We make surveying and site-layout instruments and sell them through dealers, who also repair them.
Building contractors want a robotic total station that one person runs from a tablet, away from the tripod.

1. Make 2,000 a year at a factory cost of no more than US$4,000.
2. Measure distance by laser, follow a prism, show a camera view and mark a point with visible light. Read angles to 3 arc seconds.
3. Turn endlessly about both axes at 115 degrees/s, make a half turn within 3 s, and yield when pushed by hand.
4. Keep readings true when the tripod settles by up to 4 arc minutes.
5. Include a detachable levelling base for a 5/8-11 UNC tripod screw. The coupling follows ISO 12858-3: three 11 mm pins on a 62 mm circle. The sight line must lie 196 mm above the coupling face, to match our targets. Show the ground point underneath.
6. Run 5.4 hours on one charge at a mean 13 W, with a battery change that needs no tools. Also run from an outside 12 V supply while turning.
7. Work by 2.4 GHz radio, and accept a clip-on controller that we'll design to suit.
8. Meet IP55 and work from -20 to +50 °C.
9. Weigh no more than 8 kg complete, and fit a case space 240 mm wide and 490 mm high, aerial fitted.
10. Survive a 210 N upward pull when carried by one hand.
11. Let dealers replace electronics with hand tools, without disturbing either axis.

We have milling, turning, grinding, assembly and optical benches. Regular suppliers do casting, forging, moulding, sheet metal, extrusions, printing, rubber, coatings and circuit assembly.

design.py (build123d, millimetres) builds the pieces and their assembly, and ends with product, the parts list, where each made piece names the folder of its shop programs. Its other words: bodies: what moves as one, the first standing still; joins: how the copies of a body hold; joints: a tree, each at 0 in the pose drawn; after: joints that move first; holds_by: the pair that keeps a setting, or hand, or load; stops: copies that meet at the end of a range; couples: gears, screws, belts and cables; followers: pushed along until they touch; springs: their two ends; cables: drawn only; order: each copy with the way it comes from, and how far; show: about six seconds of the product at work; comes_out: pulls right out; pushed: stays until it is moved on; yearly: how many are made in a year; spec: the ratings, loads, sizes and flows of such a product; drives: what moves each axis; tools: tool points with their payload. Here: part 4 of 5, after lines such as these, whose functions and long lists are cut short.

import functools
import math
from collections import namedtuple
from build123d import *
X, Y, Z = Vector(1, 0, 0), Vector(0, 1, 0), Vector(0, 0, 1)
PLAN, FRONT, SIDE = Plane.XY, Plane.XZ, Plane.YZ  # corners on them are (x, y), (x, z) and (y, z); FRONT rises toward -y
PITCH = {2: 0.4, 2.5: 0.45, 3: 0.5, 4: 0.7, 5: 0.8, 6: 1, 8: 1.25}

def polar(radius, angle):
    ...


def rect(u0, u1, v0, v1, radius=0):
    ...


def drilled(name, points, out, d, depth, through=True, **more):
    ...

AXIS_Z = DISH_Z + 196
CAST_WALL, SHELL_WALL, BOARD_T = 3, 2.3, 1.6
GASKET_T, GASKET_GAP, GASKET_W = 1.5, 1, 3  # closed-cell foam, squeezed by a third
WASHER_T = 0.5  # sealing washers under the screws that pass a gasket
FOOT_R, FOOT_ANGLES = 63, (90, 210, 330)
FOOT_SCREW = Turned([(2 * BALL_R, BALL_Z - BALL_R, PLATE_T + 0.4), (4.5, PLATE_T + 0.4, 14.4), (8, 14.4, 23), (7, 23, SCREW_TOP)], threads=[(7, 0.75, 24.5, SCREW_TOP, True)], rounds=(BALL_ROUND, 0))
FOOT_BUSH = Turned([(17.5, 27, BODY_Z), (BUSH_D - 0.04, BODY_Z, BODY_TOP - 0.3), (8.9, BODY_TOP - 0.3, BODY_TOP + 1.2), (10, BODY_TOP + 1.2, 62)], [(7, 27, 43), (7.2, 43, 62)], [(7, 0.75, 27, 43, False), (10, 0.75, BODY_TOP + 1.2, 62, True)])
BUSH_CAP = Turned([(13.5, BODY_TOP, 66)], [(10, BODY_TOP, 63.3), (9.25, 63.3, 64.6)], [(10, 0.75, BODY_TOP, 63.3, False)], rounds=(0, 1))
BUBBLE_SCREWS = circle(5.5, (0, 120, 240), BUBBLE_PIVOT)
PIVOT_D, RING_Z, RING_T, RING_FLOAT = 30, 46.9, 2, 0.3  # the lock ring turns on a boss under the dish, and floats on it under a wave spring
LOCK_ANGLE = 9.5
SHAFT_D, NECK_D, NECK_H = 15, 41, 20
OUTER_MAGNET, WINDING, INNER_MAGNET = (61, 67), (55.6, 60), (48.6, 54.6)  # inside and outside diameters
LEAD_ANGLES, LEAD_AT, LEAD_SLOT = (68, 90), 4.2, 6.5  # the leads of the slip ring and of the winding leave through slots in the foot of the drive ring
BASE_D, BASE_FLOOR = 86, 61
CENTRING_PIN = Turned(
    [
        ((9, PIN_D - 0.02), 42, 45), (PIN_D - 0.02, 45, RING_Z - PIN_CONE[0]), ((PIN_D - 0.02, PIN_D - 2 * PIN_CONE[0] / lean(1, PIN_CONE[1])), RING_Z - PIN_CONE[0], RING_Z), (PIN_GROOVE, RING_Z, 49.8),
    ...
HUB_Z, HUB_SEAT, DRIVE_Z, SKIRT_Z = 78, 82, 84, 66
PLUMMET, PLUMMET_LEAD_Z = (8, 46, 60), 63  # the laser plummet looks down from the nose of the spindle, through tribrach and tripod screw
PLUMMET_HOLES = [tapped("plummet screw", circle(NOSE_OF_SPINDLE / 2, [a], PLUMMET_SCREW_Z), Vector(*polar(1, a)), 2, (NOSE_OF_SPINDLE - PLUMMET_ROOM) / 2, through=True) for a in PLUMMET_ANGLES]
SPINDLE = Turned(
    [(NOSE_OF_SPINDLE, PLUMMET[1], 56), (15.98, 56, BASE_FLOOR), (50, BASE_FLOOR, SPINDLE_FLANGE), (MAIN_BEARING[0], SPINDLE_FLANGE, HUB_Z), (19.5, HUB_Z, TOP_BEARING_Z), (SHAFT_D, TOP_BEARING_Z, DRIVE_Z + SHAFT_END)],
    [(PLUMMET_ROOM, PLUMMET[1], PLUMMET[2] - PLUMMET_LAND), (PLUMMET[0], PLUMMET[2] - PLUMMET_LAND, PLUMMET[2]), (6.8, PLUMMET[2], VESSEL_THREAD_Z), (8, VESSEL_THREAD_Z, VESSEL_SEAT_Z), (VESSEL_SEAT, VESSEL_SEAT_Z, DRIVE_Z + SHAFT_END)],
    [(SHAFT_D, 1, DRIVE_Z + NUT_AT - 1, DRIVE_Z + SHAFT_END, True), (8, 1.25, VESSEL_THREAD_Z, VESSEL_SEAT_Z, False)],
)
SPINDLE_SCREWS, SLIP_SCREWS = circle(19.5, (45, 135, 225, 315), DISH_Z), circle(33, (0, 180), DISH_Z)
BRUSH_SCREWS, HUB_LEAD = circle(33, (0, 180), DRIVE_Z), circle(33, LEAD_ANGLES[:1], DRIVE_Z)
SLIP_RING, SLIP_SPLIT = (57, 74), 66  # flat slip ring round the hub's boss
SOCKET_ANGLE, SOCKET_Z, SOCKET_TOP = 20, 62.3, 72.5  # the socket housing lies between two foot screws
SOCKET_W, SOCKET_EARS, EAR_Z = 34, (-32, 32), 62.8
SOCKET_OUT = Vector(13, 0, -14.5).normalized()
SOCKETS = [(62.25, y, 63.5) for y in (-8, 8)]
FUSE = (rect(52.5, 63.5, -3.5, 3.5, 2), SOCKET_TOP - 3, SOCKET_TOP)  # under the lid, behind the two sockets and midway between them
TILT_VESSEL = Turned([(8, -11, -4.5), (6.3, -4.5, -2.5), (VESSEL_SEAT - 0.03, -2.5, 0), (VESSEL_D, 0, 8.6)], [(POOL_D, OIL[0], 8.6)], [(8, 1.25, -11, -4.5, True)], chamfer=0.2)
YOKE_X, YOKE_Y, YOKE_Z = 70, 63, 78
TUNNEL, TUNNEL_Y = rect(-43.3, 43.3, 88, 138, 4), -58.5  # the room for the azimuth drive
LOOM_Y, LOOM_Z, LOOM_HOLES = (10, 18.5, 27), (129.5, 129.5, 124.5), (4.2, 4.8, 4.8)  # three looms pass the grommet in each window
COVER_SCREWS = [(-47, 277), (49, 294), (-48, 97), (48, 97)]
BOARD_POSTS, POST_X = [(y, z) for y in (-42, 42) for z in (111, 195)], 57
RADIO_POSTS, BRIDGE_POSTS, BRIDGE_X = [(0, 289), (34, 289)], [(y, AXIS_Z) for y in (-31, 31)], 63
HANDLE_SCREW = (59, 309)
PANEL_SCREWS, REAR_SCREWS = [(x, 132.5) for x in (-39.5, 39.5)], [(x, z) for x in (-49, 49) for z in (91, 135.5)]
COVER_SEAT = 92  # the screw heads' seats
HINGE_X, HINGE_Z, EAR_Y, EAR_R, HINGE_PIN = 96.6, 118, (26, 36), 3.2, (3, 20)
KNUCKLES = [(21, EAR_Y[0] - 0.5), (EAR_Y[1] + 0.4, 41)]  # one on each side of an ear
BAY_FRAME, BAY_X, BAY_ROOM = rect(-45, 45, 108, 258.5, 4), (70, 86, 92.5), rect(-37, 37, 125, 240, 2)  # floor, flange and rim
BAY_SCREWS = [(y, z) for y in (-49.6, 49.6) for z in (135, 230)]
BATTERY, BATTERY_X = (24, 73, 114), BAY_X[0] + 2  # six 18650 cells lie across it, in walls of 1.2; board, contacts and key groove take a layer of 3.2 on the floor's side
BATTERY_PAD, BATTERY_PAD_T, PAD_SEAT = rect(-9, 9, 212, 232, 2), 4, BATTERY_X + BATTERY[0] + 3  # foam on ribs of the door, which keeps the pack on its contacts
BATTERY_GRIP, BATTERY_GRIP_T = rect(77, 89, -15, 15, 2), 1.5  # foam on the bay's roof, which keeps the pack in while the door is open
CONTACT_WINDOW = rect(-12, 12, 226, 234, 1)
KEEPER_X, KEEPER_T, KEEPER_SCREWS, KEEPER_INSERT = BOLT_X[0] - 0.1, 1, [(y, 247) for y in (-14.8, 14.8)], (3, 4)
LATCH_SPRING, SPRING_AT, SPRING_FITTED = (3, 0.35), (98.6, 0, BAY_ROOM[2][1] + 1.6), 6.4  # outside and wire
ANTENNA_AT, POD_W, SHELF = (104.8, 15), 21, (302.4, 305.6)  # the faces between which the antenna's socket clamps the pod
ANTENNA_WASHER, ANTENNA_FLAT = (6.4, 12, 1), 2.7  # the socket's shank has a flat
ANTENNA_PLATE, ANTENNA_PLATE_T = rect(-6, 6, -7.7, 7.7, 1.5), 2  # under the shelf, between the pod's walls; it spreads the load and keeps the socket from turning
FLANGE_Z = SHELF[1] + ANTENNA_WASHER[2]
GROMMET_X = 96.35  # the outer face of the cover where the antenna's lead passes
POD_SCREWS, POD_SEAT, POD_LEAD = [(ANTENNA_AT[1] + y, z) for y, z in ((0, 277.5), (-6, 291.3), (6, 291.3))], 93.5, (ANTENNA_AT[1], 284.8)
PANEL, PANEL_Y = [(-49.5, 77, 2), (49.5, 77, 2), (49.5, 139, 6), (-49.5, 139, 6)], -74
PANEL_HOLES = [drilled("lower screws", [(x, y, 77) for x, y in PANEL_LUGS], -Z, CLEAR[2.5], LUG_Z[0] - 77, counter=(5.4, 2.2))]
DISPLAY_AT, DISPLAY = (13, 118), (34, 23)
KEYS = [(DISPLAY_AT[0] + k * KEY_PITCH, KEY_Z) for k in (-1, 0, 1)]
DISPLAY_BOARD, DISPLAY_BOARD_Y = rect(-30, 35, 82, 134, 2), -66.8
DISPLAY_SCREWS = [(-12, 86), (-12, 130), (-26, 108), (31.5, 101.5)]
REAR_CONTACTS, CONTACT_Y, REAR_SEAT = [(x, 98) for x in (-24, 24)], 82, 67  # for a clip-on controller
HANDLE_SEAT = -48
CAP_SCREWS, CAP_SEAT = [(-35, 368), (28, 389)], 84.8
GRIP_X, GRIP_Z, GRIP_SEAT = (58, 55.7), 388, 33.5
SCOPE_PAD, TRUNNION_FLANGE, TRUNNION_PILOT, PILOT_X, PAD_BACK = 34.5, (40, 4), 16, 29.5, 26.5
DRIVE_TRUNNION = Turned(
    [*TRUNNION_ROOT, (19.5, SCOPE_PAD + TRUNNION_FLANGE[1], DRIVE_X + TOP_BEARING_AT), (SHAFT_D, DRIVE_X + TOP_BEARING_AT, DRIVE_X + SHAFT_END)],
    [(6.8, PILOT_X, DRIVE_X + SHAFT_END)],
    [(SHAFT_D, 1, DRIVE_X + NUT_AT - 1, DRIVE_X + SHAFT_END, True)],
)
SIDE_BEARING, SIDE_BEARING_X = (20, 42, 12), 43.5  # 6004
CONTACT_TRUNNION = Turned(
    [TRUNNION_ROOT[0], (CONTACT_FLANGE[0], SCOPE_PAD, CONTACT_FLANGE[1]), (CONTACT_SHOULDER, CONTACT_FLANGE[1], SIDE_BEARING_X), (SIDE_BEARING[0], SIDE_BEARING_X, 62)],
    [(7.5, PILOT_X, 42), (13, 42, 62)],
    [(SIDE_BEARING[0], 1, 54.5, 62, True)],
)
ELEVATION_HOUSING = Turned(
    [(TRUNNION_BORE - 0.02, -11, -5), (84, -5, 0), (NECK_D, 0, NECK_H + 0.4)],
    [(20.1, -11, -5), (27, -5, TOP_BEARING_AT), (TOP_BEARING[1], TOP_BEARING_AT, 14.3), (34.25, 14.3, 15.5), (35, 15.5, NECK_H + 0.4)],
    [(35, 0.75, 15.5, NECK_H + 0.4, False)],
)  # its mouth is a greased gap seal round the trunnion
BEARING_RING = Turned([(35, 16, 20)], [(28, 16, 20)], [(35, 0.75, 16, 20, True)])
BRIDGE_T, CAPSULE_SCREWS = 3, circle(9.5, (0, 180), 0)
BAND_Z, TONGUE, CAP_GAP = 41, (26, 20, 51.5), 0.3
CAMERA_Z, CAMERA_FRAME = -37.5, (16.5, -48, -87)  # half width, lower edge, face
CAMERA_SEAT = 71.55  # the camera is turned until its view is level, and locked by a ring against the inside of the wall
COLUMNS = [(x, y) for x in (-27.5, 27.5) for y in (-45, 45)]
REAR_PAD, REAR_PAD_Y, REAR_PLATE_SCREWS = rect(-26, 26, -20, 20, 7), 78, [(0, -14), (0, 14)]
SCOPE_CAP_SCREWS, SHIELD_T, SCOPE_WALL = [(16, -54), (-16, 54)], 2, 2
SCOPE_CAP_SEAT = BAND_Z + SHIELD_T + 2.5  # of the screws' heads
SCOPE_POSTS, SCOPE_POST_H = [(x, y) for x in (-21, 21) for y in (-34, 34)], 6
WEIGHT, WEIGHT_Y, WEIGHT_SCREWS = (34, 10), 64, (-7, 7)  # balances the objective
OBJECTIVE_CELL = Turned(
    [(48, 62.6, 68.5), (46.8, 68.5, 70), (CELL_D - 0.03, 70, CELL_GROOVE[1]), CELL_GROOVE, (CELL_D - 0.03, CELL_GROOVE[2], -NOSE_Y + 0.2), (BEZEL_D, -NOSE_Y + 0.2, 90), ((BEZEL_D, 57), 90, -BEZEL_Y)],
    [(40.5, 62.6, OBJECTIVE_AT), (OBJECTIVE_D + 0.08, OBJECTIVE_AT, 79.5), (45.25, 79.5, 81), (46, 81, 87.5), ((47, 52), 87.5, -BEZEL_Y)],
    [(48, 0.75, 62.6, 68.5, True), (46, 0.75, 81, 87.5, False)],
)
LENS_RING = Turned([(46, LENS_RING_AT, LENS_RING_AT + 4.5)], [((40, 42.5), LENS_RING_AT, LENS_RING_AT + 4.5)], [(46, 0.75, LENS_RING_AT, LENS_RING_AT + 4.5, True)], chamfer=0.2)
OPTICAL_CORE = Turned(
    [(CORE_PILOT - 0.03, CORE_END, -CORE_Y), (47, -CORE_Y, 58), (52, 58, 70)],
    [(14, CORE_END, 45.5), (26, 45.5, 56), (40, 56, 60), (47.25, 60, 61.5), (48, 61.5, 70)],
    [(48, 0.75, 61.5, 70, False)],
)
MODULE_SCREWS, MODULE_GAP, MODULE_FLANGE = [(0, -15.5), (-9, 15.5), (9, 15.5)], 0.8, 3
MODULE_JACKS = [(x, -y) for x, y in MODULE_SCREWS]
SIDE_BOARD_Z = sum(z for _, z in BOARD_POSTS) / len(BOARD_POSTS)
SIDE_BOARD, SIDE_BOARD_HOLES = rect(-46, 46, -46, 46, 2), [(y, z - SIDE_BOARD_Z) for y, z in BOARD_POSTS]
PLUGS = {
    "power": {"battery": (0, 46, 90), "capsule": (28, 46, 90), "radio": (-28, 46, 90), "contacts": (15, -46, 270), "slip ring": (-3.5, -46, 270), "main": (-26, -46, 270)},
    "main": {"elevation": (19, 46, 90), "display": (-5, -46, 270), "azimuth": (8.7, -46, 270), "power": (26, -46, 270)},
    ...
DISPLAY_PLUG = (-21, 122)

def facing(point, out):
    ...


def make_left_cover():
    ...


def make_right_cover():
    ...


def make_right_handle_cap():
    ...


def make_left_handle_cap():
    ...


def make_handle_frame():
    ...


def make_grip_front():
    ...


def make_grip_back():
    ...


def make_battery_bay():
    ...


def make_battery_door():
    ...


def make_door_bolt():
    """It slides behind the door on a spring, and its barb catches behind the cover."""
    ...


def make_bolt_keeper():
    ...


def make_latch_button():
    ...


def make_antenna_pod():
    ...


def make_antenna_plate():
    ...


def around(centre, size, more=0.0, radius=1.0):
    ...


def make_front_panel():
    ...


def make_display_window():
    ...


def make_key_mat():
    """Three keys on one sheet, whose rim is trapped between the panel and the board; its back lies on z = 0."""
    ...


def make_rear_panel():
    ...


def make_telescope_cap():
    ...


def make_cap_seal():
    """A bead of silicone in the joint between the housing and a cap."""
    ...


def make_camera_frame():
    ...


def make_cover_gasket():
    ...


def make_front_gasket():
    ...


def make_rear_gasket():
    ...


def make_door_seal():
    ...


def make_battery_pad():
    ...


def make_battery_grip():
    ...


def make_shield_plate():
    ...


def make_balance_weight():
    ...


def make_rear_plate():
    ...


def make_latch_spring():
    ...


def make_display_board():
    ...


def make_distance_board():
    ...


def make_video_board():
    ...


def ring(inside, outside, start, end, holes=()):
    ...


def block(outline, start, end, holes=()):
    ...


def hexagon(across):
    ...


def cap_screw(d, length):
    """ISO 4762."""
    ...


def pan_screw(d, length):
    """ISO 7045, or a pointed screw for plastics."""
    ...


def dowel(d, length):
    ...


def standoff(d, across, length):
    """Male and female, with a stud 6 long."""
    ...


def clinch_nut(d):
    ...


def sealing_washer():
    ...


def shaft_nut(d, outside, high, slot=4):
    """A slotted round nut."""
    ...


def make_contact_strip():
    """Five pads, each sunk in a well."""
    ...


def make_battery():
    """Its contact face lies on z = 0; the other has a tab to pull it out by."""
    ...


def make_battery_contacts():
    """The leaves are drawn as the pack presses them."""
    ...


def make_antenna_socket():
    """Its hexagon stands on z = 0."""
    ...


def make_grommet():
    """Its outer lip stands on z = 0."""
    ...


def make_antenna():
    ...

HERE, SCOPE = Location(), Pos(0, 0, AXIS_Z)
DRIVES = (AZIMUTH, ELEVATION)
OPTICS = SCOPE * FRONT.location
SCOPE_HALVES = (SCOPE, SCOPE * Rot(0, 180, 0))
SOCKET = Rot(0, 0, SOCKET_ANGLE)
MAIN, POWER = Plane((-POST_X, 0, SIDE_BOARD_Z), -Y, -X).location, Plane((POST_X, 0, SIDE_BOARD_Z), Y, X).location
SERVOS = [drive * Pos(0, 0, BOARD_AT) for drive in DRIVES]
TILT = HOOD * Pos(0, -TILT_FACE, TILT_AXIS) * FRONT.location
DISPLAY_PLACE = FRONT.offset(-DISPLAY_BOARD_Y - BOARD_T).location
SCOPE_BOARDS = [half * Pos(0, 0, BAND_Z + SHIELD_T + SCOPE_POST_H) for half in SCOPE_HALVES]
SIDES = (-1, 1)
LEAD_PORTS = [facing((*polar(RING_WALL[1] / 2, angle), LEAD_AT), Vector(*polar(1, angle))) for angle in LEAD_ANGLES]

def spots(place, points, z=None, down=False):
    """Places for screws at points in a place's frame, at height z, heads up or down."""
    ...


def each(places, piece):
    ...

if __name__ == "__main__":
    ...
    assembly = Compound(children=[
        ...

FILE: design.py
        OPTICS * Pos(0, CAMERA_Z, CAMERA_SEAT - 2) * shaft_nut(12, 16.5, 2, 2),  # Camera ring-1
        SCOPE * make_camera_frame(),  # Camera frame-1
        OPTICS * Pos(0, CAMERA_Z, -CAMERA_FRAME[2] - 2.7) * ring(0, 11, 0, 1),  # Camera window-1
        OPTICS * Pos(0, 0, -REAR_PAD_Y - 1.5) * make_rear_plate(),  # Rear plate-1
        *each(spots(OPTICS, REAR_PLATE_SCREWS, -REAR_PAD_Y - 1.5, True), pan_screw(2.5, 5)),  # Rear plate screw
        SCOPE * Pos(0, WEIGHT_Y, 0) * make_balance_weight(),  # Balance weight-1
        *each([half * Pos(0, 0, BAND_Z) for half in SCOPE_HALVES], make_shield_plate()),  # Shield plate
        *each([s for half in SCOPE_HALVES for s in spots(half, SCOPE_CAP_SCREWS, BAND_Z, True)], clinch_nut(3)),  # Cap nut
        *each([s for half in SCOPE_HALVES for s in spots(half, SCOPE_POSTS, BAND_Z, True)], clinch_nut(2.5)),  # Post nut
        *each([s for half in SCOPE_HALVES for s in spots(half, COLUMNS, BAND_Z + SHIELD_T)], pan_screw(2.5, 8)),  # Shield screw
        *each([s for half in SCOPE_HALVES for s in spots(half, [(x, WEIGHT_Y) for x in WEIGHT_SCREWS], BAND_Z + SHIELD_T)], pan_screw(3, 8)),  # Weight screw
        *each([s for half in SCOPE_HALVES for s in spots(half, SCOPE_POSTS, BAND_Z + SHIELD_T)], standoff(2.5, 5, SCOPE_POST_H)),  # Board post
        SCOPE_BOARDS[0] * make_distance_board(),  # Distance board-1
        SCOPE_BOARDS[1] * make_video_board(),  # Video board-1
        *each([s for board in SCOPE_BOARDS for s in spots(board, SCOPE_POSTS, BOARD_T)], pan_screw(2.5, 5)),  # Post screw
        *each(SCOPE_HALVES, make_cap_seal()),  # Cap seal
        *each(SCOPE_HALVES, make_telescope_cap()),  # Telescope cap
        *each([s for half in SCOPE_HALVES for s in spots(half, SCOPE_CAP_SCREWS, SCOPE_CAP_SEAT)], sealing_washer()),  # Cap washer
        *each([s for half in SCOPE_HALVES for s in spots(half, SCOPE_CAP_SCREWS, SCOPE_CAP_SEAT + WASHER_T)], cap_screw(3, 8)),  # Telescope cap screw
        HERE * make_front_panel(),  # Front panel-1
        FRONT.offset(YOKE_Y + (GASKET_GAP - GASKET_T) / 2).location * make_front_gasket(),  # Front gasket-1
        FRONT.offset(-PANEL_Y - 1.4).location * Pos(*DISPLAY_AT) * make_display_window(),  # Display window-1
        FRONT.offset(-DISPLAY_BOARD_Y).location * Pos(*KEYS[1]) * make_key_mat(),  # Key mat-1
        DISPLAY_PLACE * make_display_board(),  # Display board-1
        DISPLAY_PLACE * Pos(*DISPLAY_AT, BOARD_T) * block(around((0, 0), DISPLAY, 1, 0), 0, 4.5),  # Display-1
        *each(spots(DISPLAY_PLACE, KEYS, BOARD_T), block(rect(-2.6, 2.6, -2.6, 2.6, 0.5), 0, 2)),  # Key switch
        *each(spots(DISPLAY_PLACE, DISPLAY_SCREWS, 0, True), pan_screw(2.2, 6.5)),  # Display screw
        *each([facing((x, TUNNEL_Y, z), Y) for x, z in PANEL_SCREWS], pan_screw(2.9, 13)),  # Front panel screw
        *each(spots(Pos(0, 0, PANEL_HOLES[0].counter[1]), PANEL_HOLES[0].points, down=True), pan_screw(2.5, 8)),  # Lug screw
        HERE * make_rear_panel(),  # Rear panel-1
        FRONT.offset(-YOKE_Y - (GASKET_GAP + GASKET_T) / 2).location * make_rear_gasket(),  # Rear gasket-1
        *each([Plane((x, CONTACT_Y, z), X, Y).location for x, z in REAR_CONTACTS], make_contact_strip()),  # Contact strip
        *each([facing((x, REAR_SEAT, z), Y) for x, z in REAR_SCREWS], cap_screw(3, 10)),  # Rear panel screw
        HERE * make_left_cover(),  # Left cover-1
        HERE * make_right_cover(),  # Right cover-1
        *each([SIDE.offset(side * (YOKE_X + GASKET_GAP / 2) - GASKET_T / 2).location for side in SIDES], make_cover_gasket()),  # Cover gasket
        *each([facing((side * COVER_SEAT, y, z), side * X) for side in SIDES for y, z in COVER_SCREWS], sealing_washer()),  # Cover washer
        *each([facing((side * (COVER_SEAT + WASHER_T), y, z), side * X) for side in SIDES for y, z in COVER_SCREWS], cap_screw(3, 30)),  # Cover screw
        HERE * make_battery_bay(),  # Battery bay-1
        *each([facing((BAY_X[1] - 2, y, z), -X) for y, z in BAY_SCREWS], pan_screw(2.9, 9.5)),  # Bay screw
        SIDE.offset(BAY_X[0]).location * make_battery_contacts(),  # Battery contacts-1
        SIDE.offset(BATTERY_X).location * make_battery(),  # Battery-1
        SIDE.offset(PAD_SEAT - BATTERY_PAD_T).location * make_battery_pad(),  # Battery pad-1
        Pos(0, 0, BAY_ROOM[2][1] + 0.05 - BATTERY_GRIP_T) * make_battery_grip(),  # Battery grip-1
        SIDE.offset(BAY_X[2]).location * make_door_seal(),  # Door seal-1
        HERE * make_battery_door(),  # Battery door-1
        Pos(SPRING_AT) * make_latch_spring(),  # Latch spring-1
        HERE * make_door_bolt(),  # Door bolt-1
        SIDE.offset(KEEPER_X - KEEPER_T).location * make_bolt_keeper(),  # Bolt keeper-1
        *each([facing((KEEPER_X, y, z), -X) for y, z in KEEPER_SCREWS], ring(2, KEEPER_INSERT[0], -KEEPER_INSERT[1], 0)),  # Keeper insert
        *each([facing((KEEPER_X - KEEPER_T, y, z), -X) for y, z in KEEPER_SCREWS], pan_screw(2, 4)),  # Keeper screw
        HERE * make_latch_button(),  # Latch button-1
        *each([facing((HINGE_X, side * (KNUCKLES[0][0] + 0.5), HINGE_Z), side * Y) for side in SIDES], dowel(*HINGE_PIN)),  # Hinge pin
        facing((GROMMET_X, *POD_LEAD), X) * make_grommet(),  # Antenna grommet-1
        HERE * make_antenna_pod(),  # Antenna pod-1
        *each([facing((POD_SEAT, y, z), -X) for y, z in POD_SCREWS], pan_screw(2.2, 13)),  # Pod screw
        Pos(*ANTENNA_AT, SHELF[0] - ANTENNA_PLATE_T) * make_antenna_plate(),  # Antenna plate-1
        Pos(*ANTENNA_AT, SHELF[1]) * ring(*ANTENNA_WASHER[:2], 0, ANTENNA_WASHER[2]),  # Antenna washer-1
        Pos(*ANTENNA_AT, FLANGE_Z) * make_antenna_socket(),  # Antenna socket-1
        Pos(*ANTENNA_AT, SHELF[0] - ANTENNA_PLATE_T - 2) * block(hexagon(8), 0, 2, [drilled("thread", [(0, 0, 2)], Z, 6.35, 2)]),  # Antenna nut-1
        Pos(*ANTENNA_AT, FLANGE_Z + 2) * make_antenna(),  # Antenna-1
        HERE * make_handle_frame(),  # Handle frame-1
        *each([facing((side * HANDLE_SCREW[0], HANDLE_SEAT, HANDLE_SCREW[1]), -Y) for side in SIDES], cap_screw(6, 30)),  # Handle screw
        HERE * make_grip_front(),  # Grip front-1
        HERE * make_grip_back(),  # Grip back-1
        facing((0, GRIP_SEAT, GRIP_Z), -Y) * pan_screw(2.9, 25),  # Grip screw-1
        HERE * make_left_handle_cap(),  # Left handle cap-1
        HERE * make_right_handle_cap(),  # Right handle cap-1
        *each([facing((side * CAP_SEAT, y, z), side * X) for side in SIDES for y, z in CAP_SCREWS], cap_screw(3, 20)),  # Handle cap screw
    ])


# ---- The product
def made(material, finish, **more):
    return {"material": material, "finish": finish, **more}


def bought(name, finish, material, grams, *threads, **more):
    listed = [{"male": male, "d": d, "pitch": pitch, "from": list(start), "to": list(end)} for male, d, pitch, start, end in threads]
    return {"bought": name, "finish": finish, "material": material, "grams": grams, **({"threads": listed} if listed else {}), **more}


def threads_of(piece):
    return {"threads": [{"male": male, "d": d, "pitch": pitch, "from": [0, 0, start], "to": [0, 0, end]} for d, pitch, start, end, male in piece.threads]}


def on_axis(male, d, pitch, start, end):
    return male, d, pitch, (0, 0, start), (0, 0, end)


def copies(name, first, last=None):
    return [f"{name}-{k}" for k in (range(first, last + 1) if last else range(1, first + 1))]


def put(names, way, travel=40, **more):
    return {"put": [names] if isinstance(names, str) else names, "from": list(way), "travel": travel, **more}


def group(name, *steps):
    return {"group": name, "steps": [{"put": [step]} if isinstance(step, str) else step for step in steps]}


SILVER, DARK, YELLOW, BLACK, RED, BLUE = "#b9babf paint", "#2c2e33 plastic", "#fbc531 plastic", "#17171a plastic", "#b02020 plastic", "#2050b0 plastic"
BLACK_PAINT, ANODISED, GREEN = "#1b1b1e paint", "#1c1c1f anodised", "green"
DIE_CAST, ALUMINIUM, STAINLESS, SHAFT_STEEL = "aluminium A380", "aluminium 6061-T6", "stainless steel 303", "stainless steel 420"
MADE = {
    "Foot plate": made(DIE_CAST, BLACK_PAINT),
    "Ball seat": made("stainless steel 420", "stainless steel"),
    "Spring plate": made("stainless spring steel 301", "blackened steel", flexible=True),
    "Clamp disc": made(ALUMINIUM, ANODISED),
    "Foot screw": made("stainless steel 420", "stainless steel", **threads_of(FOOT_SCREW)),
    "Foot knob": made("PA6-GF30", BLACK),
    "Foot bush": made("brass C360", "blackened steel", **threads_of(FOOT_BUSH)),
    "Bush cap": made(ALUMINIUM, ANODISED, **threads_of(BUSH_CAP)),
    "Tribrach body": made(DIE_CAST, BLACK_PAINT),
    "Lock ring": made("stainless steel 420", "blackened steel"),
    "Ring retainer": made("stainless steel 304", "stainless steel"),
    "Lock shaft": made(STAINLESS, "stainless steel"),
    "Lock knob": made("PA6-GF30", BLACK),
    "Base": made(ALUMINIUM, ANODISED),
    "Centring pin": made(STAINLESS, "stainless steel", **threads_of(CENTRING_PIN)),
    "Spindle": made(SHAFT_STEEL, "stainless steel", **threads_of(SPINDLE)),
    "Socket housing": made(DIE_CAST, BLACK_PAINT),
    "Socket lid": made("aluminium 5052-H32", ANODISED),
    "Hub": made(DIE_CAST, BLACK_PAINT),
    "Rotor spacer": made(STAINLESS, "stainless steel"),
    "Magnet holder": made("free-cutting steel 11SMnPb30", "nickel"),
    "Inner iron": made("free-cutting steel 11SMnPb30", "nickel"),
    "Drive ring": made(DIE_CAST, "aluminium"),
    "Servo board": made("FR4", GREEN),
    "Tilt vessel": made(ALUMINIUM, ANODISED, **threads_of(TILT_VESSEL)),
    "Tilt hood": made(ALUMINIUM, ANODISED),
    "Tilt board": made("FR4", GREEN),
    "Yoke": made(DIE_CAST, SILVER),
    "Loom grommet": made("rubber EPDM", "black rubber"),
    "Main board": made("FR4", GREEN),
    "Power board": made("FR4", GREEN),
    "Drive trunnion": made(SHAFT_STEEL, "blackened steel", **threads_of(DRIVE_TRUNNION)),
    "Contact trunnion": made(SHAFT_STEEL, "blackened steel", **threads_of(CONTACT_TRUNNION)),
    "Elevation housing": made(ALUMINIUM, "aluminium", **threads_of(ELEVATION_HOUSING)),
    "Bearing ring": made("brass C360", "brass", **threads_of(BEARING_RING)),
    "Slip ring bridge": made("stainless steel 304", "stainless steel"),
    "Telescope housing": made(DIE_CAST, SILVER),
    "Optical core": made(ALUMINIUM, ANODISED, **threads_of(OPTICAL_CORE)),
    "Objective cell": made(ALUMINIUM, ANODISED, **threads_of(OBJECTIVE_CELL)),
    "Lens ring": made(ALUMINIUM, ANODISED, **threads_of(LENS_RING)),
    "Focus cell": made(ALUMINIUM, ANODISED),
    "Pointer mount": made(ALUMINIUM, ANODISED),
    "Camera frame": made("PC-ABS", BLACK),
    "Rear plate": made("aluminium 5052-H32", ANODISED),
    "Balance weight": made("brass C360", "brass"),
    "Shield plate": made("aluminium 5052-H32", "aluminium"),
    "Distance board": made("FR4", GREEN),
    "Video board": made("FR4", GREEN),
    "Telescope cap": made("PC-ABS", YELLOW),
    "Front panel": made("PC-ABS", YELLOW),
    "Front gasket": made("foam", "black rubber"),
    "Display window": made("PC", "#2a2a14 clear"),
    "Key mat": made("silicone", "#3c3f44 rubber"),
    "Display board": made("FR4", GREEN),
    "Rear panel": made("PC-ABS", YELLOW),
    "Rear gasket": made("foam", "black rubber"),
    "Left cover": made("PC-ABS", DARK),
    "Right cover": made("PC-ABS", DARK),
    "Cover gasket": made("foam", "black rubber"),
    "Battery bay": made("PBT-GF30 V0", BLACK),
    "Battery door": made("PBT-GF30", YELLOW),
    "Door seal": made("foam", "black rubber"),
    "Battery pad": made("foam", "black rubber"),
    "Battery grip": made("foam", "black rubber"),
    "Door bolt": made("PA6-GF30", BLACK),
    "Latch button": made("PC-ABS", BLACK),
    "Latch spring": made("stainless steel 304", "stainless steel"),
    "Antenna pod": made("PC-ABS", YELLOW),
    "Antenna plate": made("stainless steel 304", "stainless steel"),
    "Handle frame": made(DIE_CAST, SILVER),
    "Grip front": made("PC-ABS", "#202024 plastic"),
    "Grip back": made("PC-ABS", "#202024 plastic"),
    "Left handle cap": made("PC-ABS", DARK),
    "Right handle cap": made("PC-ABS", DARK),
    "Labyrinth ring": made(ALUMINIUM, ANODISED),
    "Tilt lid": made("aluminium 5052-H32", ANODISED),
    "Bolt keeper": made("stainless steel 304", "stainless steel"),
}

# Screws and nuts that clamp only metal go in with a medium threadlocker. Those that clamp or lie near plastic go in dry, with a nylon patch, to 0.12 N m, which keeps their seats under 15 MPa.
# The bearings are 2RZ, whose seals don't touch, with a low-temperature instrument grease: on axis 1 P5 and C4, which leaves room for the hub's grip at -20 C, on axis 2 C3.
# Their seats, like that of the elevation housing, are greased against water
STANDARD = {
    "ISO4762 M2x6": ("Bubble screw",),
    "ISO4762 M2.5x8": ("Brush screw", "Ear screw", "Module screw"),
    "ISO4762 M2.5x10": ("Hood screw",),
    "ISO4762 M2.5x35": ("Drive screw",),
    "ISO4762 M3x8": ("Trunnion screw", "Telescope cap screw"),
    "ISO4762 M3x10": ("Mount screw", "Rear panel screw"),
    "ISO4762 M3x12": ("Core screw",),
    "ISO4762 M3x20": ("Handle cap screw",),
    "ISO4762 M3x30": ("Cover screw",),
    "ISO4762 M4x6": ("Stop screw",),
    "ISO4762 M4x10": ("Hub screw",),
    "ISO4762 M6x30": ("Handle screw",),
    "ISO4026 M2x2.5": ("Plummet screw",),
    "ISO4026 M2.5x5": ("Collimation screw",),
    "ISO10642 M3x10": ("Base screw",),
    "ISO7045 M2x3": ("Read head screw",),
    "ISO7045 M2x4": ("Keeper screw",),
    "ISO7045 M2.5x5": ("Capsule screw", "Post screw", "Rear plate screw"),
    "ISO7045 M2.5x6": ("Tilt screw", "Servo screw", "Board screw"),
    "ISO7045 M2.5x8": ("Winding screw", "Bridge screw", "Shield screw", "Lug screw"),
    "ISO7045 M2.5x10": ("Radio screw",),
    "ISO7045 M3x8": ("Disc screw", "Lift screw", "Retainer screw", "Housing screw", "Weight screw"),
    "TAPPING 2.2x6.5": ("Display screw",),
    "TAPPING 2.2x13": ("Pod screw",),
    "TAPPING 2.9x9.5": ("Bay screw",),
    "TAPPING 2.9x13": ("Front panel screw",),
    "TAPPING 2.9x25": ("Grip screw",),
    "INSERT M2x4": ("Keeper insert",),
    "CLINCH M2.5": ("Post nut",),
    "CLINCH M3": ("Cap nut",),
    "ISO2338 2.5x8": ("Ring dowel",),
    "ISO2338 2x12": ("Knob pin",),
    "ISO2338 3x8": ("Hub dowel", "Stop pin"),
    "ISO2338 3x20": ("Hinge pin",),
    "ISO2338 3x50": ("Guide rod",),
    "ISO2338 4x10": ("Crank pin",),
    "ORING 16x2": ("Trunnion seal",),
    "ORING 50.5x1.5": ("Objective seal",),
    "BEARING 6005": ("Main bearing inner", "Main bearing outer"),
    "BEARING 6002": ("Drive bearing inner", "Drive bearing outer"),
    "BEARING 6004": ("Side bearing inner", "Side bearing outer"),
}
FLAT_SLIP_RING, CAPSULE, STEPPER = "flat slip ring 57 x 74, 2 ways of 6 A and 5 of 1 A", "capsule slip ring 12.4 mm, 12 ways, 2 A, with a keyed plug on its rotor", "stepper motor 10 mm, 5 V 0.25 A, with lead screw M3 x 0.5"
JACK_THREADS = [(False, 2.5, 0.45, (x, y, 0), (x, y, MODULE_FLANGE)) for x, y in MODULE_JACKS]
BOUGHT = {
    "Circular bubble": bought(
        "circular bubble level 16 x 10.5, 8 minutes per 2 mm, in an adjustable cup with a pivot and three M2 holes", "#c9d8a0 plastic", "glass in brass", 8,
        *[(False, 2, PITCH[2], (x, y, z), (x, y, z + 3.5)) for x, y, z in BUBBLE_SCREWS],
    ),
    "Lock washer": bought("wave spring washer 12 x 7.2 x 0.2, 25 N", "stainless steel", "stainless spring steel", 0.1),
    "Clamp spring": bought("wave spring washer 41.2 x 33.3 x 0.5, 115 N", "stainless steel", "stainless spring steel", 1.8),
    "Preload washer": bought("wave spring washer 31.6 x 25.4 x 0.5, 1.85 free, 120 N at 1", "blackened steel", "spring steel", 1.1),
    "Axis spring": bought("crest-to-crest wave spring 41 x 34.5, 12 free, 60 N at 7.5", "stainless steel", "stainless spring steel", 4),
    "Hub circlip": bought("bore circlip DIN 472 32 x 1.2, groove 33.7 x 1.3", "blackened steel", "spring steel", 2.3, flexible=True),
    "Lift washer": bought("washer ISO 7093 M3, 9 x 3.2 x 0.8", "blackened steel", "stainless steel", 0.35),
    "Securing screw": bought("set screw with dog point ISO 4028 M3 x 8, self-locking by a nylon patch", "blackened steel", "stainless steel", 0.3, on_axis(True, 3, 0.5, 0, -6)),
    "Laser plummet": bought("laser plummet module 8 x 14, 635 nm, class 2, 3.3 V 0.03 A", "brass", "brass", 4),
    **dict.fromkeys(("Cover washer", "Cap washer"), bought("self-retaining sealing washer M3, 5.8 x 0.5", BLACK, "nylon", 0.01)),
    "Hub sleeve": bought("insulating sleeve 6.9 x 6.1, 6 long", "white plastic", "nylon", 0.07),
    "Lead sleeve": bought("slit insulating sleeve 6.45 x 5.5, 2.8 long", "white plastic", "nylon", 0.05),
    "Socket sleeve": bought("insulating sleeve 4.45 x 3.7, 10 long", "white plastic", "nylon", 0.05),
    "Socket fuse": bought("resettable fuse 16 V, holds 3 A, trips at 5.1 A, 11 x 7 x 3", "#d8b040 plastic", "polymer in epoxy", 0.4),
    "Slip ring tracks": bought(FLAT_SLIP_RING, "gold", "PBT with gold-plated tracks", 18, *[(False, 3, 0.5, (x, y, BASE_FLOOR), (x, y, SLIP_SPLIT)) for x, y, _ in SLIP_SCREWS]),
    "Slip ring brushes": bought(FLAT_SLIP_RING, BLACK, "PBT with gold wire brushes", 22, *[(False, 2.5, 0.45, (x, y, HUB_Z - 6), (x, y, HUB_Z)) for x, y, _ in BRUSH_SCREWS]),
    "Base socket": bought("push-pull socket M8 x 0.75, 6 pins of 3 A, IP67, with dust cap", BLACK, "brass", 6, on_axis(True, 8, 0.75, -6, 0)),
    "Rotor key": bought("parallel key DIN 6885 A 3 x 3 x 6", "steel", "steel C45", 0.4),
    "Winding": bought("ironless three-phase motor stator winding 60 x 14, 4.5 ohms, 0.9 A, 1.5 A peak, 0.17 N m/A", "copper", "copper, potted", 52),
    "Outer magnets": bought("motor rotor magnet ring 67 x 61 x 14, 24 poles", "nickel", "neodymium", 63),
    "Inner magnets": bought("motor rotor magnet ring 54.6 x 48.6 x 14, 24 poles", "nickel", "neodymium", 51),
    "Code disc": bought("glass encoder code disc 70 x 30, fine and absolute tracks", "chrome", "glass", 15),
    "Rotor nut": bought("shaft nut KM2, M15 x 1", "steel", "steel", 10, on_axis(False, SHAFT_D, 1, 0, 5)),
    "Read head": bought("optical encoder read head with LED and image sensor, 3.3 V, with spring contacts, on a steel flange with two holes for M2", BLACK, "plastic on a steel flange", 2),
    "Silicone oil": bought("silicone oil, 1.12 ml", "clear", "silicone oil", 1.1),
    "Vessel window": bought("plane-parallel glass window 34 x 1, with anti-reflection and oil-repellent coats", "clear glass", "glass", 2.3),
    "Tilt lens": bought("singlet lens 6 mm, plano-convex, f 30 mm, uncoated glass", "clear glass", "glass", 0.12),
    "Tilt prism": bought("right-angle prism 8 mm, with a mirror on its long face and coated short faces", "clear glass", "glass", 0.65),
    "Radio": bought("2.4 GHz Wi-Fi radio module with a high-speed USB host for the camera and a serial port, 5 V 0.3 A", "nickel", "board in a shield can", 18),
    "Trunnion nut": bought("shaft nut KM4, M20 x 1", "steel", "steel", 19, on_axis(False, SIDE_BEARING[0], 1, 0, 6)),
    "Capsule stator": bought(CAPSULE, BLACK, "plastic", 9),
    "Capsule rotor": bought(CAPSULE, BLACK, "plastic", 1),
    "Capsule socket": bought("keyed round socket, 6 pins of 2 A, with a 16 mm flange", BLACK, "plastic", 1),
    "Objective": bought("achromatic doublet 44 mm, f 100 mm, back focus 92.5 mm, coated", "#06070d glass", "glass", 52),
    "Beam splitter": bought("cross dichroic prism, X-cube 20 mm", "clear glass", "glass", 20),
    "Relay lens": bought("singlet lens 25 mm, plano-concave, f -50 mm, coated glass", "clear glass", "glass", 5),
    "Relay shim": bought("shim ring 18 x 25 x 1.5, steel, DIN 988, thickness chosen at assembly", "steel", "steel strip, cold rolled", 2.8),
    "Distance module": bought("distance meter module with 660 nm laser diode, 6 mm beam and 15 mm receiver, 5 V 0.3 A", "aluminium", "aluminium", 35, *JACK_THREADS),
    "Tracker module": bought("tracker module with infrared emitter, image sensor and 15 mm lens set to infinity, 5 V 0.15 A", ANODISED, "aluminium", 30, *JACK_THREADS),
    "Ball plunger": bought("ball plunger M3 x 7, slot, steel, 1.5 to 3 N", "steel", "steel", 0.3, on_axis(True, 3, 0.5, -7.2, -0.2)),
    "Focus post": bought("male-female hexagon standoff M3 x 40 + 6, 5.5 across flats, brass", "brass", "brass", 8.7, on_axis(True, 3, 0.5, -0.75, -6), on_axis(False, 3, 0.5, 40, 34)),
    "Board post": bought("male-female hexagon standoff M2.5 x 6 + 6, 5 across flats, brass", "brass", "brass", 1.15, on_axis(True, 2.5, 0.45, -0.675, -6), on_axis(False, 2.5, 0.45, 6, 1.5)),
    "Focus lens": bought("singlet lens 12 mm, plano-concave, f -25 mm, glass", "clear glass", "glass", 0.7),
    "Green pointer": bought("green laser module 12 mm, 520 nm, class 2, 5 V 0.1 A", BLACK, "brass", 10, on_axis(True, 10, 0.5, 0, 4.5)),
    "Focus motor": bought(STEPPER, "steel", "steel", 5, on_axis(True, 7, 0.5, 0, 4.5)),
    "Focus screw": bought(STEPPER, "stainless steel", "stainless steel", 2, on_axis(True, 3, 0.5, 5, 34.5)),
    "Camera": bought("colour camera module 2048 x 1536 with 23 mm lens, H.264 over USB 2.0, 5 V 0.2 A", "#06070d plastic", "aluminium", 9, on_axis(True, 12, 0.5, 68.5, 79.5)),
    "Camera ring": bought("lens lock ring M12 x 0.5, 16.5 x 2", ANODISED, "aluminium", 0.5, on_axis(False, 12, 0.5, 0, 2)),
    "Cap seal": bought("formed-in-place silicone gasket, 0.2 ml", "black rubber", "silicone", 0.25),
    "Camera window": bought("glass window 11 x 1, coated", "#06070d glass", "glass", 0.3),
    "Display": bought("graphic LCD module 36 x 25 with backlight, 3.3 V", "#141407 plastic", "glass", 7),
    "Key switch": bought("tactile switch 5.2 x 5.2 x 2, surface mount, 1.6 N", "steel", "plastic", 0.1),
    "Contact strip": bought("sealed contact strip, 5 sunk gold-plated pads, 3 A", BLACK, "plastic", 2),
    "Battery contacts": bought("battery contact block, 4 leaf contacts, 5 A, 2 mm stroke, 1 N each when pressed by 1.5", BLACK, "plastic", 2),
    "Battery": bought("lithium-ion battery pack 10.8 V 6.5 Ah 70 Wh with protection, thermistor, key groove and pull tab", BLACK, "cells in a plastic case", 350),
    "Antenna grommet": bought("sealing grommet for a 5 mm hole and a 1.13 mm lead", "black rubber", "rubber EPDM", 0.1),
    "Antenna washer": bought("bonded sealing washer 12 x 6.4 x 1, stainless steel with EPDM", "black rubber", "stainless steel", 0.5),
    "Antenna socket": bought("RP-SMA front-mount bulkhead socket, 1/4-36, with a flat", "gold", "brass", 4, on_axis(True, 6.35, 0.706, 2, 8.5), on_axis(True, 6.35, 0.706, 0, -8.6)),
    "Antenna nut": bought("nut 1/4-36, 8 across flats", "gold", "brass", 0.5, on_axis(False, 6.35, 0.706, 0, 2)),
    "Antenna": bought("2.4 GHz rubber antenna, RP-SMA, 130 mm", BLACK, "plastic", 18, on_axis(False, 6.35, 0.706, 0, 7)),
}


def rotor(k):
    """What turns with the shaft of drive k."""
    return [f"{name}-{k}" for name in ("Drive bearing inner", "Rotor spacer", "Rotor key", "Magnet holder", "Inner iron", "Outer magnets", "Inner magnets", "Code disc", "Rotor nut")]


def drive_joins(k):
    pairs = (("Outer magnets", "Magnet holder"), ("Inner magnets", "Inner iron"), ("Code disc", "Magnet holder"))
    twice = (("Lead sleeve", f"Drive ring-{k}", "glue"), ("Ring dowel", ("Hub-1", "Elevation housing-1")[k - 1], "press"))
    return [*[[f"{a}-{k}", f"{b}-{k}", "glue"] for a, b in pairs], *[[copy, b, how] for a, b, how in twice for copy in copies(a, 2 * k - 1, 2 * k)]]


def drive_steps(k, out, side):
    """Drive k goes on from out; its key comes from side."""
    two, three = (2 * k - 1, 2 * k), (3 * k - 2, 3 * k)
    return [
        put(copies("Ring dowel", *two), out), put(f"Rotor spacer-{k}", out), put(f"Rotor key-{k}", side, 10), put(f"Winding-{k}", out), put(copies("Winding screw", *three), out),
        group(f"rotor {k}", f"Inner iron-{k}", put(f"Inner magnets-{k}", -out)), group(f"holder {k}", f"Magnet holder-{k}", put(f"Outer magnets-{k}", -out), put(f"Code disc-{k}", out)),
        put(f"@rotor {k}", out), put(f"@holder {k}", out), put(f"Rotor nut-{k}", out), put(f"Drive ring-{k}", out, 50), put(copies("Drive screw", *three), out, 50),
        *[put(sleeve, Plane(DRIVES[k - 1] * port).z_dir, 8) for sleeve, port in zip(copies("Lead sleeve", *two), LEAD_PORTS)],
        put(copies("Read head", *two), out), put(copies("Read head screw", 4 * k - 3, 4 * k), out), put(f"Servo board-{k}", out), put(copies("Servo screw", 4 * k - 3, 4 * k), out),
    ]


def module_steps(k, out, module):
    three = (3 * k - 2, 3 * k)
    return [group(f"module {k}", module, put(copies("Collimation screw", *three), out)), put(f"@module {k}", out), put(copies("Module screw", *three), out)]


def shield(k, out):
    return group(f"shield {k}", f"Shield plate-{k}", put([*copies("Cap nut", 2 * k - 1, 2 * k), *copies("Post nut", 4 * k - 3, 4 * k)], -out, 10))


def shield_steps(k, out, board):
    four = (4 * k - 3, 4 * k)
    return [put(copies("Shield screw", *four), out), put(copies("Weight screw", 2 * k - 1, 2 * k), out), put(copies("Board post", *four), out), put(board, out), put(copies("Post screw", *four), out)]


TELESCOPE = [
    "Telescope housing-1", "Optical core-1", *copies("Core screw", 2), "Objective cell-1", "Objective seal-1", "Objective-1", "Lens ring-1", "Beam splitter-1", "Distance module-1", "Tracker module-1",
    *copies("Relay shim", 2), *copies("Relay lens", 2), *copies("Module screw", 6), *copies("Collimation screw", 6), "Camera ring-1", "Capsule socket-1",
    *copies("Guide rod", 2), *copies("Focus post", 2), "Pointer mount-1", *copies("Mount screw", 2), "Green pointer-1", "Focus motor-1", "Camera-1", "Camera frame-1", "Camera window-1",
    "Rear plate-1", *copies("Rear plate screw", 2), "Balance weight-1", *copies("Shield plate", 2), *copies("Cap nut", 4), *copies("Post nut", 8), *copies("Shield screw", 8), *copies("Weight screw", 4), *copies("Board post", 8),
    "Distance board-1", "Video board-1", *copies("Post screw", 8), *copies("Cap seal", 2), *copies("Trunnion seal", 2), *copies("Telescope cap", 2), *copies("Cap washer", 4), *copies("Telescope cap screw", 4),
    "Drive trunnion-1", "Contact trunnion-1", *copies("Trunnion screw", 8), "Side bearing inner-1", "Trunnion nut-1", "Capsule rotor-1", *rotor(2),
]
YOKE = [
    "Yoke-1", *copies("Loom grommet", 2), "Hub-1", "Hub dowel-1", "Hub sleeve-1", *copies("Hub screw", 4), "Main bearing outer-1", "Hub circlip-1", *copies("Drive bearing outer", 2), "Slip ring brushes-1", *copies("Brush screw", 2),
    *copies("Winding", 2), *copies("Winding screw", 6), *copies("Drive ring", 2), *copies("Lead sleeve", 4), *copies("Servo board", 2), *copies("Read head", 4), *copies("Read head screw", 8), *copies("Drive screw", 6),
    *copies("Ring dowel", 4), *copies("Servo screw", 8), *copies("Tilt screw", 2), "Axis spring-1", "Battery grip-1", "Antenna plate-1", "Antenna washer-1",
    "Tilt hood-1", "Tilt lens-1", "Tilt prism-1", "Tilt lid-1", "Tilt board-1", *copies("Hood screw", 4), "Main board-1", "Power board-1", *copies("Board screw", 8), "Radio-1", *copies("Radio screw", 2),
    "Elevation housing-1", *copies("Housing screw", 3), "Bearing ring-1", "Labyrinth ring-1", "Side bearing outer-1", "Slip ring bridge-1", *copies("Bridge screw", 2), "Capsule stator-1", *copies("Capsule screw", 2),
    "Front panel-1", "Front gasket-1", "Display window-1", "Key mat-1", "Display board-1", "Display-1", *copies("Key switch", 3), *copies("Display screw", 4), *copies("Front panel screw", 2), *copies("Lug screw", 2),
    "Rear panel-1", "Rear gasket-1", *copies("Contact strip", 2), *copies("Rear panel screw", 4), "Left cover-1", "Right cover-1", *copies("Cover gasket", 2), *copies("Cover washer", 8), *copies("Cover screw", 8),
    "Battery bay-1", *copies("Bay screw", 4), "Battery contacts-1", "Door seal-1", *copies("Hinge pin", 2), "Antenna grommet-1", "Antenna pod-1", *copies("Pod screw", 3), "Antenna socket-1", "Antenna nut-1", "Antenna-1",
    "Handle frame-1", *copies("Handle screw", 2), "Grip front-1", "Grip back-1", "Grip screw-1", "Left handle cap-1", "Right handle cap-1", *copies("Handle cap screw", 4),
]
OUTWARD = [Vector(*polar(1, angle)) for angle in FOOT_ANGLES]
ORDER = [
    group("feet", "Spring plate-1", *[put(f"Foot screw-{k + 1}", way, 25) for k, way in enumerate(OUTWARD)]),
    group(
        "foot plate", "Foot plate-1", put(copies("Ball seat", 3), Z), put("@feet", Z), put("Clamp disc-1", Z, 60), put(copies("Disc screw", 3), Z), put(copies("Lift washer", 3), Z, 50), put(copies("Lift screw", 3), Z, 50),
        put(copies("Foot knob", 3), Z), put(copies("Foot bush", 3), Z), put(copies("Stop screw", 3), Z),
    ),
    group("socket housing", "Socket housing-1", put(copies("Base socket", 2), SOCKET_OUT.rotate(Axis.Z, SOCKET_ANGLE)), put("Socket sleeve-1", -Vector(*polar(1, SOCKET_ANGLE)))),
    group("socket lid", "Socket lid-1", put("Socket fuse-1", -Z)),
    group("tilt vessel", "Tilt vessel-1", {"put": ["Silicone oil-1"], "in_place": "poured"}, put("Vessel window-1", Z)),
    group("tilt hood", "Tilt hood-1", put("Tilt lens-1", Z), put("Tilt prism-1", Z), put("Tilt lid-1", Z), put("Tilt board-1", -Y), put(copies("Tilt screw", 2), -Y)),
    # Both bearings are pressed into the hub by their outer rings. The crimped cores of the brushes' lead pass the hub's sleeve before their plug goes on
    group(
        "hub", "Hub-1", put("Hub circlip-1", Z), put(["Drive bearing inner-1", "Drive bearing outer-1"], Z), put(["Main bearing inner-1", "Main bearing outer-1"], -Z),
        put(["Hub dowel-1", "Hub sleeve-1"], Z), put(["Slip ring tracks-1", "Slip ring brushes-1"], -Z), put(copies("Brush screw", 2), Z),
    ),
    # The sockets are soldered to the slip ring's leads while their housing is open and still off the base; it then slides in under the hub
    group(
        "azimuth unit", "Base-1", put(copies("Centring pin", 3), -Z), put("Spindle-1", Z), put(copies("Base screw", 4), -Z), put("Laser plummet-1", -Z),
        *[put(screw, h.out, 10) for screw, h in zip(copies("Plummet screw", 3), PLUMMET_HOLES)], put("Preload washer-1", Z, 70), put("@hub", Z, 70), put(copies("Base screw", 5, 6), -Z),
        put("@socket housing", Vector(*polar(1, SOCKET_ANGLE))), *[put(f"Ear screw-{k + 1}", Vector(*polar(1, SOCKET_ANGLE + a))) for k, a in enumerate(SOCKET_EARS)],
        {"put": ["@socket lid"], "path": [[0, 0, 3.5], [*polar(40, SOCKET_ANGLE), 0]]},
        *drive_steps(1, Z, X), put("@tilt vessel", Z), put("@tilt hood", Z), put(copies("Hood screw", 4), Z),
    ),
    group("objective", "Objective cell-1", put("Objective seal-1", Y), put("Objective-1", -Y), put("Lens ring-1", -Y)),
    group("focus cell", "Focus cell-1", put("Focus lens-1", -Y)),
    group(
        "optics", "Optical core-1", put("Beam splitter-1", Z), put("@objective", -Y), put("Relay shim-1", Z), put("Relay lens-1", Z), put("Relay shim-2", -Z), put("Relay lens-2", -Z),
        put(copies("Guide rod", 2), Y, 60), put(copies("Focus post", 2), Y), put("@focus cell", Y, 50), put(copies("Ball plunger", 2), -Z),
        put("Pointer mount-1", Y), put(copies("Mount screw", 2), Y), put("Green pointer-1", Y), put(["Focus motor-1", "Focus screw-1"], Y),
    ),
    group("camera", "Camera-1", put("Camera ring-1", -Y)),
    shield(1, Z),
    shield(2, -Z),
    # The modules are collimated last, with shields, weight and boards screwed down, before the caps go on
    group(
        "telescope", "Telescope housing-1", put("@optics", -Y, 140), put(copies("Core screw", 2), Y, 100), {"put": ["@camera"], "path": [[0, 8.5, 0], [0, 0, -30]]},
        *module_steps(1, Z, "Distance module-1"), *module_steps(2, -Z, "Tracker module-1"), put("Capsule socket-1", X), put("Camera frame-1", -Y), put("Camera window-1", -Y), put("Rear plate-1", Y), put(copies("Rear plate screw", 2), Y),
        put("@shield 2", -Z), put("Balance weight-1", Z, 100), *shield_steps(2, -Z, "Video board-1"), put("@shield 1", Z), *shield_steps(1, Z, "Distance board-1"),
        {"put": copies("Cap seal", 2), "in_place": "poured"}, put("Trunnion seal-1", -X), put("Trunnion seal-2", X),
        put("Telescope cap-1", Z), put(copies("Cap washer", 2), Z, 50), put(copies("Telescope cap screw", 2), Z, 50),
        put("Telescope cap-2", -Z), put(copies("Cap washer", 3, 4), -Z, 50), put(copies("Telescope cap screw", 3, 4), -Z, 50),
    ),
    group("display board", "Display board-1", put(["Display-1", *copies("Key switch", 3)], -Y)),
    group("front panel", "Front panel-1", put("Display window-1", -Y), put("Key mat-1", Y), put("@display board", Y), put(copies("Display screw", 4), Y)),
    group("rear panel", "Rear panel-1", put(copies("Contact strip", 2), Y)),
    group("door", "Battery door-1", put(copies("Keeper insert", 2), -X), put("Latch spring-1", -X), put("Door bolt-1", -X), put("Bolt keeper-1", -X), put(copies("Keeper screw", 2), -X), put("Battery pad-1", -X)),
    group("bay", "Battery bay-1", put("Battery contacts-1", -X), put("Door seal-1", X), put("Battery grip-1", X), put("Battery-1", X), put("@door", X), put("Hinge pin-1", -Y), put("Hinge pin-2", Y)),
    group("pod", "Antenna pod-1", put("Antenna plate-1", -X), put("Antenna washer-1", Z), put("Antenna socket-1", Z), {"put": ["Antenna nut-1"], "path": [[0, 0, -3.6], [-30, 0, 0]]}),
    group("right cover", "Right cover-1", put("@bay", -X), put(copies("Bay screw", 4), -X), put("Latch button-1", X), put("Antenna grommet-1", X), put("@pod", X), put(copies("Pod screw", 3), -X)),
    group(
        "handle", "Handle frame-1", put("Grip front-1", -Y, 110), put("Grip back-1", Y), put("Grip screw-1", -Y),
        put("Left handle cap-1", -X), put(copies("Handle cap screw", 2), -X), put("Right handle cap-1", X), put(copies("Handle cap screw", 3, 4), X),
    ),
    group(
        "instrument", "Yoke-1", put("Front gasket-1", -Y), put("@front panel", -Y), put(copies("Front panel screw", 2), Y, 130), put(copies("Lug screw", 2), -Z),
        put("@azimuth unit", -Z, 70), put(copies("Hub screw", 4), -Z), put("Loom grommet-1", -X), put("Loom grommet-2", X),
        put("@telescope", Z, 160), put("Drive trunnion-1", -X, 60), put(copies("Trunnion screw", 4), -X), put("Contact trunnion-1", X, 50), put(copies("Trunnion screw", 5, 8), X),
        put("Elevation housing-1", -X, 60), put(copies("Housing screw", 3), -X), put(["Drive bearing inner-2", "Drive bearing outer-2"], -X), put("Bearing ring-1", -X),
        *drive_steps(2, -X, Y),
        put("Labyrinth ring-1", X), put(["Side bearing inner-1", "Side bearing outer-1"], X), put("Trunnion nut-1", X), put("Axis spring-1", X), put("Slip ring bridge-1", X), put(copies("Bridge screw", 2), X),
        put(["Capsule stator-1", "Capsule rotor-1"], X), put(copies("Capsule screw", 2), X),
        put("Main board-1", -X), put(copies("Board screw", 4), -X), put("Power board-1", X), put(copies("Board screw", 5, 8), X), put("Radio-1", X), put(copies("Radio screw", 2), X),
        put("Rear gasket-1", Y), put("@rear panel", Y), put(copies("Rear panel screw", 4), Y),
        put("Cover gasket-1", -X), put("Left cover-1", -X), put(copies("Cover washer", 4), -X), put(copies("Cover screw", 4), -X),
        put("Cover gasket-2", X), put("@right cover", X), put(copies("Cover washer", 5, 8), X), put(copies("Cover screw", 5, 8), X),
        put("@handle", -Y, 130), put(copies("Handle screw", 2), -Y), put("Antenna-1", Z),
    ),
    group("lock shaft", "Lock shaft-1", put("Stop pin-1", -X), put("Lock washer-1", -Y)),
    {"put": ["Tribrach body-1"]}, put("Circular bubble-1", Z), put(copies("Bubble screw", 3), -Z),
    {"put": ["@lock shaft"], "path": [[0, 18, 0], [0, 0, -20]]}, put("@instrument", Z), put("Clamp spring-1", -Z),
    put("Lock ring-1", -Z, turn={"at": [0, 0, RING_Z], "axis": [0, 0, 1], "angle": -LOCK_ANGLE}), put("Ring retainer-1", -Z), put(copies("Retainer screw", 3), -Z), {"put": ["Crank pin-1"], "path": [[0, 10, 0], [0, 0, -20]]},
    put("Lock knob-1", -Y), put("Knob pin-1", -Z), put("Securing screw-1", -Y), put("@foot plate", -Z, 60), *[{"put": [f"Bush cap-{k + 1}"], "path": [[0, 0, 6.5], list(way * 60)]} for k, way in enumerate(OUTWARD)],
]


def within(place, *points):
    return [(place * Pos(point)).position for point in points]


def lead(place, board, name, reach, rise=1):
    """From inside a socket straight out to the cable's first corner."""
    x, y, angle = PLUGS[board][name]
    return within(place, *[Vector(x, y, BOARD_T + rise) + Vector(*polar(run, angle)) for run in (-2, reach)])


def cable(body, d, *points, finish=BLACK):
    """Straight runs from corner to corner, with bends of 3.3 diameters' radius."""
    points = [Vector(point) for point in points]
    ways = [(b - a).normalized() for a, b in zip(points, points[1:])]
    marks = [(points[0], ways[0])]
    for corner, before, after in zip(points[1:], ways, ways[1:]):
        radius, half = 3.3 * d, math.radians(before.get_angle(after)) / 2
        run, crest = radius * math.tan(half), (after - before).normalized() * (radius / math.cos(half) - radius)
        marks += [(corner - before * run, before), (corner + crest, (before + after).normalized()), (corner + after * run, after)]
    return {"d": d, "finish": finish, "through": [[body, list(at), list(way)] for at, way in [*marks, (points[-1], ways[-1])]]}


def pair(d, shift, *points):
    """Two cables side by side in the yoke, one red and one black."""
    return [cable("yoke", d, *[Vector(point) + Vector(shift) * side for point in points], finish=finish) for side, finish in zip(SIDES, (RED, BLACK))]


def battery_lead(side, finish):
    """One pole, in a loop that lets the right cover be lifted away and unplugged."""
    x, y = BAY_X[0] - 2.3, side * 2.2
    socket = [point + Y * y for point in lead(POWER, "power", "battery", 12)]
    return cable("yoke", 1.6, *socket, (x, y - 17, socket[1].Z), (x, y - 17, 172 + y), (x, -y, 172 + y), (x, -y, CONTACT_WINDOW[0][1] + 2), finish=finish)


def behind(side, k):
    """Loom k, from under a side board up behind it, and into the loom window."""
    return [(side * LOOM_X[k], LOOM_Y[k], z) for z in (LOW_Z[k], LOOM_Z[k])]


def socket_leads(side):
    """From one base socket: ground and a data pair to the slip ring; from the power socket alone (side -1), plus to the fuse."""
    (x, y, z), tracks = Vector(SOCKETS[side > 0]) - SOCKET_OUT * 6, SLIP_RING[1] / 2
    ways = [
        (RED, [(x + 1.7, y, z + 2), (x + 1.7, side * 3.5, z + 2.6)]),
        (BLACK, [*[(x - 0.4, v, z + 0.45) for v in (y, side * 0.6)], *[(u, side * 0.6, SOCKET_Z - 0.8) for u in (54, tracks)]]),
        (BLUE, [*[(x - 2.2, v, z - 1.1) for v in (y, side * 1.15)], *[(u, side * 1.15, SOCKET_Z + 0.3) for u in (52.5, tracks)]]),
    ]
    return [cable("base", 1.1, *within(SOCKET, *points), finish=finish) for finish, points in ways if side < 0 or finish != RED]


LOOM_X, LOOP = (50.2, 54, 54), (8.5, 12.5, 16.5)  # the loops of the three looms hang under the side boards
LOW_Z = [SIDE_BOARD_Z + SIDE_BOARD[0][1] - drop for drop in LOOP]
PLUG_X = POST_X + BOARD_T + 1
# Supply: VBAT, 10.8 V from the 70 Wh pack or 12 V from the base's power socket, joined by two 10 milliohm MOSFETs with ideal-diode controllers, fused at 4 A and switched on the power board; 1.2 A in use, 3.3 A with both drives at their peak.
# Only one base socket takes power: two pins for each pole, with AWG 24 leads and a 3 A resettable fuse straight behind it, and the USB pair. The other has the serial pair and ground; its plus pins are not wired.
# The 3 mm looms from the slip ring and to the main board have two AWG 26 cores and two 3 A pins for each pole. Drives, display, telescope and controller contacts each have a resettable fuse.
# Each board makes its own 3.3 V from VBAT; the power, distance and video boards make 5 V, 2 A, too. All boards hang on one RS-485 bus, four wires with VBAT and ground.
# A TVS array stands behind every socket of the bus, and one for each outside data pair behind the power board's sockets for slip ring and controller contacts. Unlike leads that reach the same edge of a board have unlike plugs: battery 8 ways, radio 7, telescope 6; the focus motor's is a JST GH among Pico-Locks.
# Azimuth and elevation windings, 0.9 A, held to 1.5 A: three MOSFET half bridges with a shunt on each servo board, by the winding cables. The four read heads press their contacts on those boards.
# Tilt sensor, 3.3 V: SPI input of the azimuth servo board. Laser plummet, 3.3 V 0.03 A: a MOSFET of the power board, through the flat slip ring. Display and keys: display board.
# Radio, 5 V 0.3 A: commands by a serial port of the power board; the camera's USB pair runs straight to it. Controller contacts: dead until a controller grounds the fifth pad; their RS-485 port is their own.
# Telescope: VSCOPE, which is VBAT switched on the power board, through the capsule slip ring. Camera and tracker, 5 V: video board. Distance module, pointer (MOSFET) and focus stepper (DRV8833), 5 V: distance board.
# There is no brake, fan or stop button: a finger overcomes the drives with 2.5 N at the covers. The power key closes the main switch, the power board then holds it, and a second press opens it and cuts all supply.
CABLES = [
    *[wire for side in SIDES for wire in socket_leads(side)],
    cable("base", 1.1, *within(SOCKET, (54.3, 0, FUSE[1]), *[(u, 0, SOCKET_Z + 1.1) for u in (54.3, SLIP_RING[1] / 2)]), finish=RED),
    cable("base", 0.9, (0, 0, PLUMMET[2]), *[(0, y, PLUMMET_LEAD_Z) for y in (0, SLIP_RING[0] / 2)]),
    cable(
        "yoke", 3, *lead(POWER, "power", "slip ring", LOOP[1], 1.5), *behind(1, 1), (33, LOOM_Y[1], LOOM_Z[1]), (33, 52, LOOM_Z[1]),
        *[(*polar(radius, LEAD_ANGLES[0]), z) for radius, z in ((52, DRIVE_Z + LEAD_AT), (31.7, DRIVE_Z + LEAD_AT), (31.7, HUB_Z))],
    ),
    *[cable("yoke", 1.6, *lead(servo, "servo", "winding", 7), *within(drive, (0, 48.6, LEAD_AT), (0, WINDING[1] / 2, LEAD_AT))) for servo, drive in zip(SERVOS, DRIVES)],
    cable("yoke", 1.6, *lead(TILT, "tilt", "servo", 9), (21, -5, 134), (21, 47, 134), *lead(SERVOS[0], "servo", "tilt", 10)[::-1]),
    cable("yoke", 3, *lead(POWER, "power", "main", LOOP[2], 1.5), *behind(1, 2), *behind(-1, 2)[::-1], *lead(MAIN, "main", "power", LOOP[2], 1.5)[::-1]),
    cable("yoke", 1.8, *lead(MAIN, "main", "azimuth", LOOP[1]), *behind(-1, 1), (-33, LOOM_Y[1], LOOM_Z[1]), (-33, 52, LOOM_Z[1]), *lead(SERVOS[0], "servo", "bus", 12)[::-1]),
    cable("yoke", 1.8, *lead(MAIN, "main", "elevation", 6), *lead(SERVOS[1], "servo", "bus", 8)[::-1]),
    *pair(
        1.1, (0.45, -0.6, 0.6), *lead(MAIN, "main", "display", LOOP[0]), *behind(-1, 0), (-27, LOOM_Y[0], LOOM_Z[0]), (-27, -36, LOOM_Z[0]),
        *[(DISPLAY_PLUG[0], y, DISPLAY_PLUG[1]) for y in (-48, DISPLAY_BOARD_Y + BOARD_T + 2)],
    ),
    cable(
        "yoke", 1.5, *lead(POWER, "power", "contacts", LOOP[0]), *behind(1, 0), (27, LOOM_Y[0], LOOM_Z[0]), (27, 68, LOOM_Z[0]),
        *[(27, y, REAR_CONTACTS[1][1]) for y in (68, CONTACT_Y)],
    ),
    cable("yoke", 1.5, *[(x, y, REAR_CONTACTS[0][1]) for x, y in ((20, CONTACT_Y), (20, 73), (-20, 73), (-20, CONTACT_Y))]),
    *[battery_lead(side, finish) for side, finish in zip(SIDES, (RED, BLACK))],
    cable("yoke", 2, *lead(POWER, "power", "capsule", 11), (65, 45, 230), (76, 45, AXIS_Z), (76, 0, AXIS_Z), (BRIDGE_X + BRIDGE_T + 2.4, 0, AXIS_Z)),
    cable("yoke", 1.6, *lead(POWER, "power", "radio", 10), *[(PLUG_X, y, z) for y, z in ((-40, 235), (-40, 262), (-17, 289), (-5, 289))]),
    cable("yoke", 1.13, (POST_X + 5, 15, 284), (74, 15, 284), (74, -15, 284), (82, -15, POD_LEAD[1]), (82, *POD_LEAD), (ANTENNA_AT[0], *POD_LEAD), (*ANTENNA_AT, FLANGE_Z - 9.6)),
    cable("telescope", 2, *lead(SCOPE_BOARDS[1], "video", "capsule", 8.5), *within(SCOPE, (9, 46.5, -24), (19.5, 0, -24), (19.5, 0, 0), (PAD_BACK, 0, 0))),
    cable("telescope", 1.8, *lead(SCOPE_BOARDS[1], "video", "bus", 8), *lead(SCOPE_BOARDS[0], "distance", "bus", 8)[::-1]),
